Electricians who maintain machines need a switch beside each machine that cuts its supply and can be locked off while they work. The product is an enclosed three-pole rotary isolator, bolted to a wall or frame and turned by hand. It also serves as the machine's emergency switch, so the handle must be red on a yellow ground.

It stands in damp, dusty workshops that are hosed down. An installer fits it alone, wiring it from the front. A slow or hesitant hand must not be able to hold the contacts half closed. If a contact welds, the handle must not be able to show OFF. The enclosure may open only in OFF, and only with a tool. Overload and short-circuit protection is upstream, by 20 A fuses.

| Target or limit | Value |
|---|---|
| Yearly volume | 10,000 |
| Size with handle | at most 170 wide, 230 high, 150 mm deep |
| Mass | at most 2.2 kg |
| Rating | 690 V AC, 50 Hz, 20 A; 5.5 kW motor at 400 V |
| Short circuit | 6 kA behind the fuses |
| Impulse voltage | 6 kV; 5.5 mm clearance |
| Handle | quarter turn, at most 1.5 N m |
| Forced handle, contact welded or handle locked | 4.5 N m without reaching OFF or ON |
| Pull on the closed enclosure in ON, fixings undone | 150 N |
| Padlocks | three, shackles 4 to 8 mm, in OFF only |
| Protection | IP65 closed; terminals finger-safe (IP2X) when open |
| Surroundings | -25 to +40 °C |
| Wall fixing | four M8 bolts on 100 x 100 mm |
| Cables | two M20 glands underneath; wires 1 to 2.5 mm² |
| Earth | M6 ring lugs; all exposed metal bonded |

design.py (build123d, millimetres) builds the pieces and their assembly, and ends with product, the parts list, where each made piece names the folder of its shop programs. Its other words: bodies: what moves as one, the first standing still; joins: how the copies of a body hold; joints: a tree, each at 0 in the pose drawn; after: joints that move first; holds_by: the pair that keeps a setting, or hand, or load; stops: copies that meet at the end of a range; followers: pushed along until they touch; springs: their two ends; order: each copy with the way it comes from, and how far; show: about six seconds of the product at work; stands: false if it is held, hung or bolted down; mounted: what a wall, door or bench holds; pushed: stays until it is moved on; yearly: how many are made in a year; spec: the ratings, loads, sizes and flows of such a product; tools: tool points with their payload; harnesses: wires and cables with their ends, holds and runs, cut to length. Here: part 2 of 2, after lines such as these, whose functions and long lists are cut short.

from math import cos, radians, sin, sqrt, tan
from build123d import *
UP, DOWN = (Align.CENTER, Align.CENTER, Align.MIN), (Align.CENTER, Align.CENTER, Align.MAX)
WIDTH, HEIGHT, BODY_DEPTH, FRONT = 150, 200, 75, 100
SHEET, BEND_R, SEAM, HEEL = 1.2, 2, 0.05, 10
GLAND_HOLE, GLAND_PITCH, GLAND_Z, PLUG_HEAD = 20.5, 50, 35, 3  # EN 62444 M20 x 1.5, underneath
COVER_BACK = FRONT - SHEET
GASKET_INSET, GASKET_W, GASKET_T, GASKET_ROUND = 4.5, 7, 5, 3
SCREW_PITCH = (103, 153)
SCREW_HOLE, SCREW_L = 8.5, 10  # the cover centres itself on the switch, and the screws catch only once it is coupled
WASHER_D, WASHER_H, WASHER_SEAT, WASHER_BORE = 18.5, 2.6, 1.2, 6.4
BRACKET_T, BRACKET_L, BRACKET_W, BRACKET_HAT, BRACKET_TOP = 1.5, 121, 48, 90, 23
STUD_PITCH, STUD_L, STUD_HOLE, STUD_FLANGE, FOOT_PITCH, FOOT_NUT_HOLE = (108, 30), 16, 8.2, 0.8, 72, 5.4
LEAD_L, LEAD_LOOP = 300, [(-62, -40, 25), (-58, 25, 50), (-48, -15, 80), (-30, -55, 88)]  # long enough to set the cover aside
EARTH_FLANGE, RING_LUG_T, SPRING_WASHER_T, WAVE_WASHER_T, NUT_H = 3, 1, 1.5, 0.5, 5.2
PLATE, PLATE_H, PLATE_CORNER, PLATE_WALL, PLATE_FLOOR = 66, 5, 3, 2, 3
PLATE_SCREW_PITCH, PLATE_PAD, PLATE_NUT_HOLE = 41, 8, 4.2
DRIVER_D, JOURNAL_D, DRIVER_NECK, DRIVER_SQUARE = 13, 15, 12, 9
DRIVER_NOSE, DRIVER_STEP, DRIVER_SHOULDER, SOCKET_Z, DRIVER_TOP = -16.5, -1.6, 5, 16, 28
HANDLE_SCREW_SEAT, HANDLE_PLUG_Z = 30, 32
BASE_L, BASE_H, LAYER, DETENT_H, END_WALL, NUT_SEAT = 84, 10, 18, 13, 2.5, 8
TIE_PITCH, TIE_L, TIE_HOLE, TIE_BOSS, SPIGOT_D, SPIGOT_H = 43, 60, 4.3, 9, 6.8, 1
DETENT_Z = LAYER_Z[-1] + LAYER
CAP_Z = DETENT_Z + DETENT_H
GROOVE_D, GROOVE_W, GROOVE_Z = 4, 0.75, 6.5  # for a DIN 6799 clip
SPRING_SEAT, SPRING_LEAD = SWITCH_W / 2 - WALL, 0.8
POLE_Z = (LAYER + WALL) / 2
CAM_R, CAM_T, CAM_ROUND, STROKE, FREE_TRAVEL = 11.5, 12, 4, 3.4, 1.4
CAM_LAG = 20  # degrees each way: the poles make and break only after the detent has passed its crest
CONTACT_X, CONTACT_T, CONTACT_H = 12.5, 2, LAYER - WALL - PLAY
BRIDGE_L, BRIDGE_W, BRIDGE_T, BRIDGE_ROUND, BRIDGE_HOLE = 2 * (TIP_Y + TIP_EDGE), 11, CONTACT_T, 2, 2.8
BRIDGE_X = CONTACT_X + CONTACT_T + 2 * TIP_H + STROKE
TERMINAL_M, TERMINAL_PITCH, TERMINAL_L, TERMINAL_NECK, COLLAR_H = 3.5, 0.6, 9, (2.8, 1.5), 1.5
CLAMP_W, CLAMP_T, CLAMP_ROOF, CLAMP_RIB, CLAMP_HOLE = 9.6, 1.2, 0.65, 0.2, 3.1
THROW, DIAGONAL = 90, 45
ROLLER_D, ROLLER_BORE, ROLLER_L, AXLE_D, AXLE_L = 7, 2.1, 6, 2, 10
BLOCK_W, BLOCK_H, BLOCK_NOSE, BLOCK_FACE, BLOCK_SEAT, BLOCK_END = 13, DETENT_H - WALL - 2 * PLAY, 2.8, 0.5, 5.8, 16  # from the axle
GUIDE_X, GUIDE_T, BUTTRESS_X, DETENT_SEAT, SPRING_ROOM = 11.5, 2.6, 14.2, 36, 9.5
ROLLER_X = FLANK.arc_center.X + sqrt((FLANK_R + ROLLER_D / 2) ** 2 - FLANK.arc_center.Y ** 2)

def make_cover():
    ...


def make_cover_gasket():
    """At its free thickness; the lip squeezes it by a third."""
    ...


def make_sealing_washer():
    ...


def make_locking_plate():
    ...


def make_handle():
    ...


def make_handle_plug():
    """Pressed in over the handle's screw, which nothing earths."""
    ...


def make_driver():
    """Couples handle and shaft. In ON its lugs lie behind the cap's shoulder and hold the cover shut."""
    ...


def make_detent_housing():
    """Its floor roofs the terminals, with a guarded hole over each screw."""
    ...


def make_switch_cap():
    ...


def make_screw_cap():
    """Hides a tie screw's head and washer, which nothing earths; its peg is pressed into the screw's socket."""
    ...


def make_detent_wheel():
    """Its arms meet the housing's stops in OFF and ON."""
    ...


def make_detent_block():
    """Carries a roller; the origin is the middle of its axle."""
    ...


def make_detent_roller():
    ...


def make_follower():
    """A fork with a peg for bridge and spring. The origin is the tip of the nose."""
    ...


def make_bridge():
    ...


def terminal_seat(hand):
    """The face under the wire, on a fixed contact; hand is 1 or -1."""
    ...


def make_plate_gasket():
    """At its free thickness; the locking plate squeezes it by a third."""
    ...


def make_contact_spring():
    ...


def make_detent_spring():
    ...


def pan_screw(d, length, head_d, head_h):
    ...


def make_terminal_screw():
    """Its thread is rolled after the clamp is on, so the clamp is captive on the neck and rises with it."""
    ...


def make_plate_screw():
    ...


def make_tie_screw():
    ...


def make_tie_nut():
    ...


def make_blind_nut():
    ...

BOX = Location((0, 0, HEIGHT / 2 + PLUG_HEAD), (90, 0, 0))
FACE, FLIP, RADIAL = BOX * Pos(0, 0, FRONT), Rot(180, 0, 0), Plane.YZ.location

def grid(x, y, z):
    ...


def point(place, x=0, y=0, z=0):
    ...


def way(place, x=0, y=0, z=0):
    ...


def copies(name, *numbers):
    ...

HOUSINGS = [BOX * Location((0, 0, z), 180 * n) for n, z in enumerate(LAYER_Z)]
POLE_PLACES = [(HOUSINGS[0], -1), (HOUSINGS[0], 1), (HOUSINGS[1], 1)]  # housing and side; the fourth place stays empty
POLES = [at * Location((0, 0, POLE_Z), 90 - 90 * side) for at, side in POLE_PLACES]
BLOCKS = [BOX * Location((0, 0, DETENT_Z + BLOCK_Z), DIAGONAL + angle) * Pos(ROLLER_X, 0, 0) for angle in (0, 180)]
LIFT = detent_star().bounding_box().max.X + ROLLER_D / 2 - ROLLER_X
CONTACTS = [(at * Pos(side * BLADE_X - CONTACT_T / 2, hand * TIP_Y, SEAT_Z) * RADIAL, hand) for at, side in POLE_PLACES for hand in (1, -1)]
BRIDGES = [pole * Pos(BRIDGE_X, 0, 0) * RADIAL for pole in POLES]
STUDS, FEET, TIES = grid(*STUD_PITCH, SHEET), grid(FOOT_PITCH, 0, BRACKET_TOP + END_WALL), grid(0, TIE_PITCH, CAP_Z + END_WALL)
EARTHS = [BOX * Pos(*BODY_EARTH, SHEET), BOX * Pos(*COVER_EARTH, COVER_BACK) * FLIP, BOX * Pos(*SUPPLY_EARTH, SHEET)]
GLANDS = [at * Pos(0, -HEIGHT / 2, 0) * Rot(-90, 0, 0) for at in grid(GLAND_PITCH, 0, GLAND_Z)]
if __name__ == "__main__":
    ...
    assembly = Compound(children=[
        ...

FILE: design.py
        *[at * terminal_seat(hand) * Pos(0, 0, CLAMP_ROOF + CLAMP_T) * make_terminal_screw() for at, hand in CONTACTS],  # Terminal screw
        *[at * Pos(CAM_R, 0, 0) * make_follower() for at in POLES],  # Follower
        *[at * make_bridge() for at in BRIDGES],  # Bridge
        *[at * Pos(0, 0, BRIDGE_T) * make_contact_spring() for at in BRIDGES],  # Contact spring
        BOX * Pos(0, 0, DETENT_Z) * make_detent_housing(),  # Detent housing-1
        BOX * Pos(0, 0, DETENT_Z) * make_detent_wheel(),  # Detent wheel-1
        *[at * make_detent_block() for at in BLOCKS],  # Detent block
        *[at * Pos(0, 0, -ROLLER_L / 2) * make_detent_roller() for at in BLOCKS],  # Detent roller
        *[at * Pos(0, 0, -AXLE_L / 2) * Cylinder(AXLE_D / 2, AXLE_L, align=UP) for at in BLOCKS],  # Roller axle
        *[at * Pos(BLOCK_SEAT, 0, 0) * RADIAL * make_detent_spring() for at in BLOCKS],  # Detent spring
        BOX * Pos(0, 0, CAP_Z) * make_switch_cap(),  # Switch cap-1
        *[at * Pos(0, 0, WAVE_WASHER_T) * make_tie_screw() for at in TIES],  # Tie screw
        *[at * make_screw_cap() for at in TIES],  # Screw cap
        *[at * FLIP * make_tie_nut() for at in grid(0, TIE_PITCH, BRACKET_TOP + NUT_SEAT)],  # Tie nut
        FACE * make_cover(),  # Cover-1
        FACE * Pos(0, 0, -SHEET - GASKET_T) * make_cover_gasket(),  # Cover gasket-1
        *[at * make_sealing_washer() for at in grid(*SCREW_PITCH, FRONT)],  # Sealing washer
        *[at * pan_screw(6, SCREW_L, 12, 4.6) for at in grid(*SCREW_PITCH, FRONT + WASHER_SEAT)],  # Cover screw
        FACE * make_plate_gasket(),  # Plate gasket-1
        FACE * make_locking_plate(),  # Locking plate-1
        *[at * FLIP * make_blind_nut() for at in grid(PLATE_SCREW_PITCH, 0, COVER_BACK)],  # Blind nut
        *[at * make_plate_screw() for at in grid(PLATE_SCREW_PITCH, 0, FRONT + PLATE_FLOOR)],  # Plate screw
        FACE * make_driver(),  # Driver-1
        FACE * Pos(0, 0, DRIVER_STEP + 1.2) * Torus(DRIVER_NECK / 2 + 1, 1),  # Shaft seal-1
        FACE * make_handle(),  # Handle-1
        FACE * Pos(0, 0, HANDLE_SCREW_SEAT) * pan_screw(2.2, 9.5, 4.2, 1.8),  # Handle screw-1
        FACE * Pos(0, 0, HANDLE_PLUG_Z) * make_handle_plug(),  # Handle plug-1
    ])

OUT, IN, FOUR = [0, -1, 0], [0, 1, 0], (1, 2, 3, 4)
CONTACT_NAMES = [f"{side} contact-{n}" for n in (1, 2, 3) for side in ("Right", "Left")]


def put(names, side=OUT, travel=110):
    return {"put": [names] if isinstance(names, str) else names, "from": side, "travel": travel}


def group(name, first, *steps):
    return {"group": name, "steps": [{"put": [first]}, *steps]}


def thread(male, d, pitch, z0, z1):
    return [{"male": male, "d": d, "pitch": pitch, "from": [0, 0, z0], "to": [0, 0, z1]}]


def made(name, material, finish, **more):
    return {name: {"folder": name.lower().replace(" ", "_"), "material": material, "finish": finish, **more}}


def bridge_tips(n):
    return copies("Contact tip", 5 + 2 * n, 6 + 2 * n)


def pole_steps(n):
    """Both terminals and the sprung bridge of a pole are built aside and dropped into the housing."""
    outward, steps = way(POLES[n - 1], x=1), []
    for k in (2 * n - 1, 2 * n):
        steps += [group(f"terminal {k}", CONTACT_NAMES[k - 1], put(f"Contact tip-{k}", outward, 20),
                        put([f"Terminal screw-{k}", f"Wire clamp-{k}"], OUT, 20)), put(f"@terminal {k}")]
    return steps + [group(f"bridge {n}", f"Bridge-{n}", put(bridge_tips(n), way(POLES[n - 1], x=-1), 20), put(f"Follower-{n}", way(POLES[n - 1], x=-1), 20),
                          put(f"Contact spring-{n}", outward, 20)), put(f"@bridge {n}")]


GREY, BLACK = "#d3d8d9 paint", "black plastic"
SEMS = {"bought": f"SEMS terminal screw M{TERMINAL_M}x{TERMINAL_L} with captive self-lifting wire clamp", "material": "steel", "finish": "zinc steel"}
product = {
    "name": "Enclosed rotary isolator switch, 3 pole, 20 A",
    "yearly": 10000,
    "pieces": {
        **made("Body", "steel DC01", GREY),
        **made("Top panel", "steel DC01", GREY),
        **made("Bottom panel", "steel DC01", GREY),
        **made("Cover", "steel DC01", GREY),
        **made("Corner tab", "steel DC01", GREY),
        **made("Mounting bracket", "galvanised steel DX51D", "zinc steel"),
        **made("Cover gasket", "foam", "dark grey foam"),
        **made("Plate gasket", "foam", "dark grey foam"),
        **made("Wall seal", "rubber EPDM", "black rubber"),
        **made("Sealing washer", "PA6", BLACK),
        **made("Locking plate", "PA6-GF30", "#fbbf05 plastic"),
        **made("Handle", "PA6-GF30", "#ee0c0c plastic"),
        **made("Handle plug", "PA6", "#ee0c0c plastic"),
        **made("Driver", "PA6-GF30", BLACK),
        **made("Shaft", "free-cutting steel 11SMnPb30", "zinc steel"),
        **made("Switch base", "PA6-GF30 V0", BLACK),
        **made("Contact housing", "PA6-GF30 V0", "grey plastic"),
        **made("Detent housing", "PA6-GF30 V0", BLACK),
        **made("Switch cap", "PA6-GF30 V0", BLACK),
        **made("Screw cap", "PA6", BLACK),
        **made("Cam", "PA6-GF30 V0", "yellow plastic"),
        **made("Detent wheel", "PA6-GF30", "grey plastic"),
        **made("Detent block", "acetal (POM)", "white plastic"),
        **made("Detent roller", "sintered steel", "steel"),
        **made("Follower", "PBT-GF30 V0", BLACK),
        **made("Bridge", "brass C260", "silver"),
        **{name: piece for side, hand in (("Right", 1), ("Left", -1)) for name, piece in made(
            f"{side} contact", "brass C260", "silver", threads=[{"male": False, "d": TERMINAL_M, "pitch": TERMINAL_PITCH, "from": point(terminal_seat(hand)),
                                                               "to": point(terminal_seat(hand), z=-CONTACT_T - COLLAR_H)}]).items()},
        **made("Contact tip", "silver contact AgNi", "silver", set=True),
        **made("Contact spring", "stainless spring steel 301", "stainless steel"),
        **made("Detent spring", "spring steel", "blackened steel"),
        "Cover screw": {"bought": f"ISO7045 M6x{SCREW_L}", "finish": "stainless steel"},
        "Cover nut": {"bought": "CLINCH M6"},
        "Switch screw": {"bought": "ISO7045 M4x8"},
        "Switch washer": {"bought": "DIN137 M4"},
        "Switch nut": {"bought": "CLINCH M4"},
        "Tie screw": {"bought": f"ISO4762 M4x{TIE_L}"},
        "Tie nut": {"bought": "ISO10511 M4"},
        "Plate screw": {"bought": "ISO10642 M3x8", "finish": "stainless steel"},
        "Handle screw": {"bought": "TAPPING 2.2x9.5", "finish": "stainless steel"},
        "Shaft clip": {"bought": f"DIN6799 {GROOVE_D}"},
        "Roller axle": {"bought": f"ISO2338 {AXLE_D}x{AXLE_L}"},
        "Shaft seal": {"bought": f"ORING {DRIVER_NECK}x2"},
        **{name: {"bought": "ISO4032 M6"} for name in ("Bracket nut", "Earth nut")},
        **{name: {"bought": "conical spring washer DIN 6796 M6", "material": "spring steel", "finish": "zinc steel"}
           for name in ("Bracket washer", "Earth washer")},  # pulled flat
        "Mounting stud": {"bought": "weld stud ISO 13918 PT M6x16", "material": "steel", "finish": "copper", "threads": thread(True, 6, 1, STUD_FLANGE, STUD_L)},
        "Earth stud": {"bought": "earthing weld stud M6x16, wide flange", "material": "steel", "finish": "nickel", "threads": thread(True, 6, 1, EARTH_FLANGE, STUD_L)},
        "Terminal screw": {**SEMS, "threads": thread(True, TERMINAL_M, TERMINAL_PITCH, -TERMINAL_NECK[1], -TERMINAL_L)},
        "Wire clamp": SEMS,
        "Blind nut": {"bought": "blind self-clinching nut M3", "material": "steel", "finish": "zinc steel", "threads": thread(False, 3, 0.5, -0.9, 5.3)},
        "Blanking plug": {"bought": "blanking plug M20x1.5 IP68 with sealing lip", "material": "PA6", "finish": "light grey plastic", "threads": thread(True, 20, 1.5, 0, 9)},
        "Plug nut": {"bought": "gland lock nut M20x1.5", "material": "PA6", "finish": "light grey plastic", "threads": thread(False, 20, 1.5, 0, 6)},
    },
    "bodies": {
        "frame": [],
        # Handle and driver have a degree of play on the shaft, and in OFF they come away with the cover
        "rotor": ["Handle-1", "Handle screw-1", "Handle plug-1", "Driver-1", "Shaft-1", "Shaft clip-1", "Detent wheel-1"],
        **{f"cam {n}": [f"Cam-{n}"] for n in (1, 2)},
        # A bridge floats on its follower's peg, and the follower has free travel for wear in ON
        **{f"pole {n}": [f"Follower-{n}", f"Bridge-{n}", *bridge_tips(n)] for n in (1, 2, 3)},
        **{f"block {n}": [f"Detent block-{n}", f"Roller axle-{n}"] for n in (1, 2)},
        **{f"roller {n}": [f"Detent roller-{n}"] for n in (1, 2)},
    },
    "joins": [
        *[[name, "Body-1", "weld"] for name in ("Top panel-1", "Bottom panel-1")],  # continuous TIG welds, dressed before coating
        *[[name, "Body-1", "weld"] for name in copies("Corner tab", *FOUR)],  # spot welds
        *[[name, "Body-1", "weld"] for name in copies("Mounting stud", *FOUR) + copies("Earth stud", 1, 3)],  # stud welds
        ["Earth stud-2", "Cover-1", "weld"],
        # These nuts are clinched: the sheet flows into an undercut of the shank
        *[[f"Cover nut-{n}", f"Corner tab-{n}", "press"] for n in FOUR],
        *[[f"Switch nut-{n}", "Mounting bracket-1", "press"] for n in (1, 2)],
        *[[f"Blind nut-{n}", "Cover-1", "press"] for n in (1, 2)],
        ["Cover gasket-1", "Cover-1", "glue"],  # self-adhesive, as are the wall seals
        *[[name, "Body-1", "glue"] for name in copies("Wall seal", *FOUR)],
        *[[f"Contact tip-{k}", name, "stake"] for k, name in enumerate(CONTACT_NAMES, 1)],
        *[[tip_name, f"Bridge-{n}", "stake"] for n in (1, 2, 3) for tip_name in bridge_tips(n)],
        *[[f"Roller axle-{n}", f"Detent block-{n}", "press"] for n in (1, 2)],
        *[[f"Screw cap-{n}", f"Tie screw-{n}", "press"] for n in (1, 2)],
        ["Handle plug-1", "Handle-1", "press"],
    ],
    "joints": [
        {"name": "handle", "type": "hinge", "on": "frame", "moves": "rotor", "at": point(FACE), "axis": IN, "range": [0, THROW],
         "holds_by": ["Detent roller-1", "Detent wheel-1"]},
        *[{"name": f"cam {n}", "type": "hinge", "on": "frame", "moves": f"cam {n}", "at": point(at, z=POLE_Z), "axis": IN, "range": [-2 * CAM_LAG, THROW]}
          for n, at in enumerate(HOUSINGS, 1)],
        *[{"name": f"pole {n}", "type": "slide", "on": "frame", "moves": f"pole {n}", "at": point(at, BRIDGE_X), "axis": way(at, x=1), "range": [-STROKE, 0]}
          for n, at in enumerate(POLES, 1)],
        *[{"name": f"detent {n}", "type": "slide", "on": "frame", "moves": f"block {n}", "at": point(at, BLOCK_SEAT), "axis": way(at, x=1), "range": [0, LIFT]}
          for n, at in enumerate(BLOCKS, 1)],
        *[{"name": f"roller {n}", "type": "hinge", "on": f"block {n}", "moves": f"roller {n}", "at": point(at), "axis": IN} for n, at in enumerate(BLOCKS, 1)],
    ],
    "stops": [
        *[{"joint": "handle", "at": end, "between": ["Detent wheel-1", "Detent housing-1"]} for end in (0, THROW)],
        *[{"joint": f"pole {n}", "at": -STROKE, "between": [bridge_tips(n)[side > 0], f"Contact tip-{2 * n}"]}
          for n, (_, side) in enumerate(POLE_PLACES, 1)],
    ],
    "followers": [
        *[{"joint": f"cam {n}", "between": [f"Cam-{n}", "Shaft-1"], "pushed": True} for n in (1, 2)],
        *[{"joint": f"pole {n}", "between": [f"Follower-{n}", f"Cam-{(n + 1) // 2}"], "toward": -1} for n in (1, 2, 3)],
        *[{"joint": f"detent {n}", "between": [f"Detent roller-{n}", "Detent wheel-1"], "toward": -1} for n in (1, 2)],
    ],
    "springs": [
        *[{"copy": f"Contact spring-{n}", "from": [f"pole {n}", point(at, BRIDGE_X + BRIDGE_T)], "to": ["frame", point(at, SPRING_SEAT)]}
          for n, at in enumerate(POLES, 1)],
        *[{"copy": f"Detent spring-{n}", "from": [f"block {n}", point(at, BLOCK_SEAT)], "to": ["frame", point(at, DETENT_SEAT - ROLLER_X)]}
          for n, at in enumerate(BLOCKS, 1)],
    ],
    "harnesses": [{
        "name": "Earth lead", "after": "Handle screw-1",
        "ends": {"body": {"on": "Earth stud-1", "by": "ring M6", "at": point(EARTHS[0], z=EARTH_FLANGE), "out": [-1, 0, 0], "row": OUT},
                 "cover": {"on": "Earth stud-2", "by": "ring M6", "at": point(EARTHS[1], z=EARTH_FLANGE), "out": [-1, 0, 0], "row": IN}},
        "runs": [["body", LEAD_L, *[point(BOX, *at) for at in LEAD_LOOP], "cover"]],
        "wires": [["PE", "body.1", "cover.1", "2.5 mm2 flex green-yellow"]],
    }],
    "order": [
        {"put": ["Body-1"]}, put("Top panel-1", [0, 0, 1], 30), put("Bottom panel-1", [0, 0, -1], 30),
        *[step for n in FOUR for step in (group(f"tab {n}", f"Corner tab-{n}", put(f"Cover nut-{n}", IN, 30)), put(f"@tab {n}"))],
        put(copies("Mounting stud", *FOUR) + copies("Earth stud", 1, 3)),
        put(copies("Wall seal", *FOUR)), put(copies("Blanking plug", 1, 2), [0, 0, -1], 20),
        {"put": copies("Plug nut", 1, 2), "path": [[0, 0, 40], [0, -110, 0]]},
        group("switch", "Switch base-1",
              group("shaft", "Shaft-1", put("Shaft clip-1", [-1, 0, 0], 15)), put("@shaft"),
              put("Contact housing-1"), put("Cam-1"), *pole_steps(1), *pole_steps(2),
              put("Contact housing-2"), put("Cam-2"), *pole_steps(3),
              put("Detent housing-1"), put("Detent wheel-1"),
              *[step for n, at in enumerate(BLOCKS, 1)
                for step in (group(f"detent {n}", f"Detent block-{n}", put(f"Detent roller-{n}", way(at, x=-1), 20), put(f"Roller axle-{n}", OUT, 20),
                                   put(f"Detent spring-{n}", way(at, x=1), 20)), put(f"@detent {n}"))],
              put("Switch cap-1"), put(copies("Tie nut", 1, 2), IN, 20), put(copies("Switch washer", 3, 4)), put(copies("Tie screw", 1, 2)),
              put(copies("Screw cap", 1, 2))),
        group("chassis", "Mounting bracket-1", put(copies("Switch nut", 1, 2), IN, 40)), put("@chassis"),
        put(copies("Bracket washer", *FOUR)), put(copies("Bracket nut", *FOUR)),
        put("@switch"), put(copies("Switch washer", 1, 2)), put(copies("Switch screw", 1, 2)),
        group("cover", "Cover-1", put("Earth stud-2", IN), put(copies("Blind nut", 1, 2), IN), put("Cover gasket-1", IN),
              put("Plate gasket-1"), put("Locking plate-1"), put(copies("Plate screw", 1, 2)),
              group("driver", "Driver-1", put("Shaft seal-1")), put("@driver", IN), put("Handle-1"), put("Handle screw-1"), put("Handle plug-1"),
              *[put(f"{name}-2", IN) for name in ("Earth washer", "Earth nut")]),
        *[put(copies(name, 1, 3)) for name in ("Earth washer", "Earth nut")],
        put("@cover"), put(copies("Sealing washer", *FOUR)), put(copies("Cover screw", *FOUR)),
    ],
    "show": [{"move": {"handle": angle}, "seconds": 1.5} for angle in (THROW, 0, THROW, 0)],
    "stands": False,
    "mounted": ["Body-1"],
    "spec": {
        # It holds no fuse: the 6 kA is behind 20 A gG fuses upstream. IP65 needs the installer's glands and wall bolts.
        "volts": 690, "amps": 20, "hz": 50, "ka": 6, "bil_kv": 6, "watts_lost": 1.8, "cooling": "AN", "ip": "IP65", "grams": 1900,
        "size": [WIDTH, 135, HEIGHT + PLUG_HEAD],
        "mates": [*[["Bottom panel-1", "gland hole M20", point(at), way(at, z=-1)] for at in GLANDS],
                  ["Earth stud-3", "stud M6", point(EARTHS[2], z=EARTH_FLANGE), OUT], ["Body-1", "holes 100"]],
        "swap": {"pull": OUT, "grip": "Handle-1", "release": "four cover screws, with the handle at OFF", "live": False, "tools": True},  # the cover
        "work": [{"drive": "handle", "by": "hand", "out": "pole 1", "travel": STROKE}],
        "loads": [{"joint": "handle", "newton_metres": 4.5}],  # three times the 1.5 N m that such a handle may need
    },
}
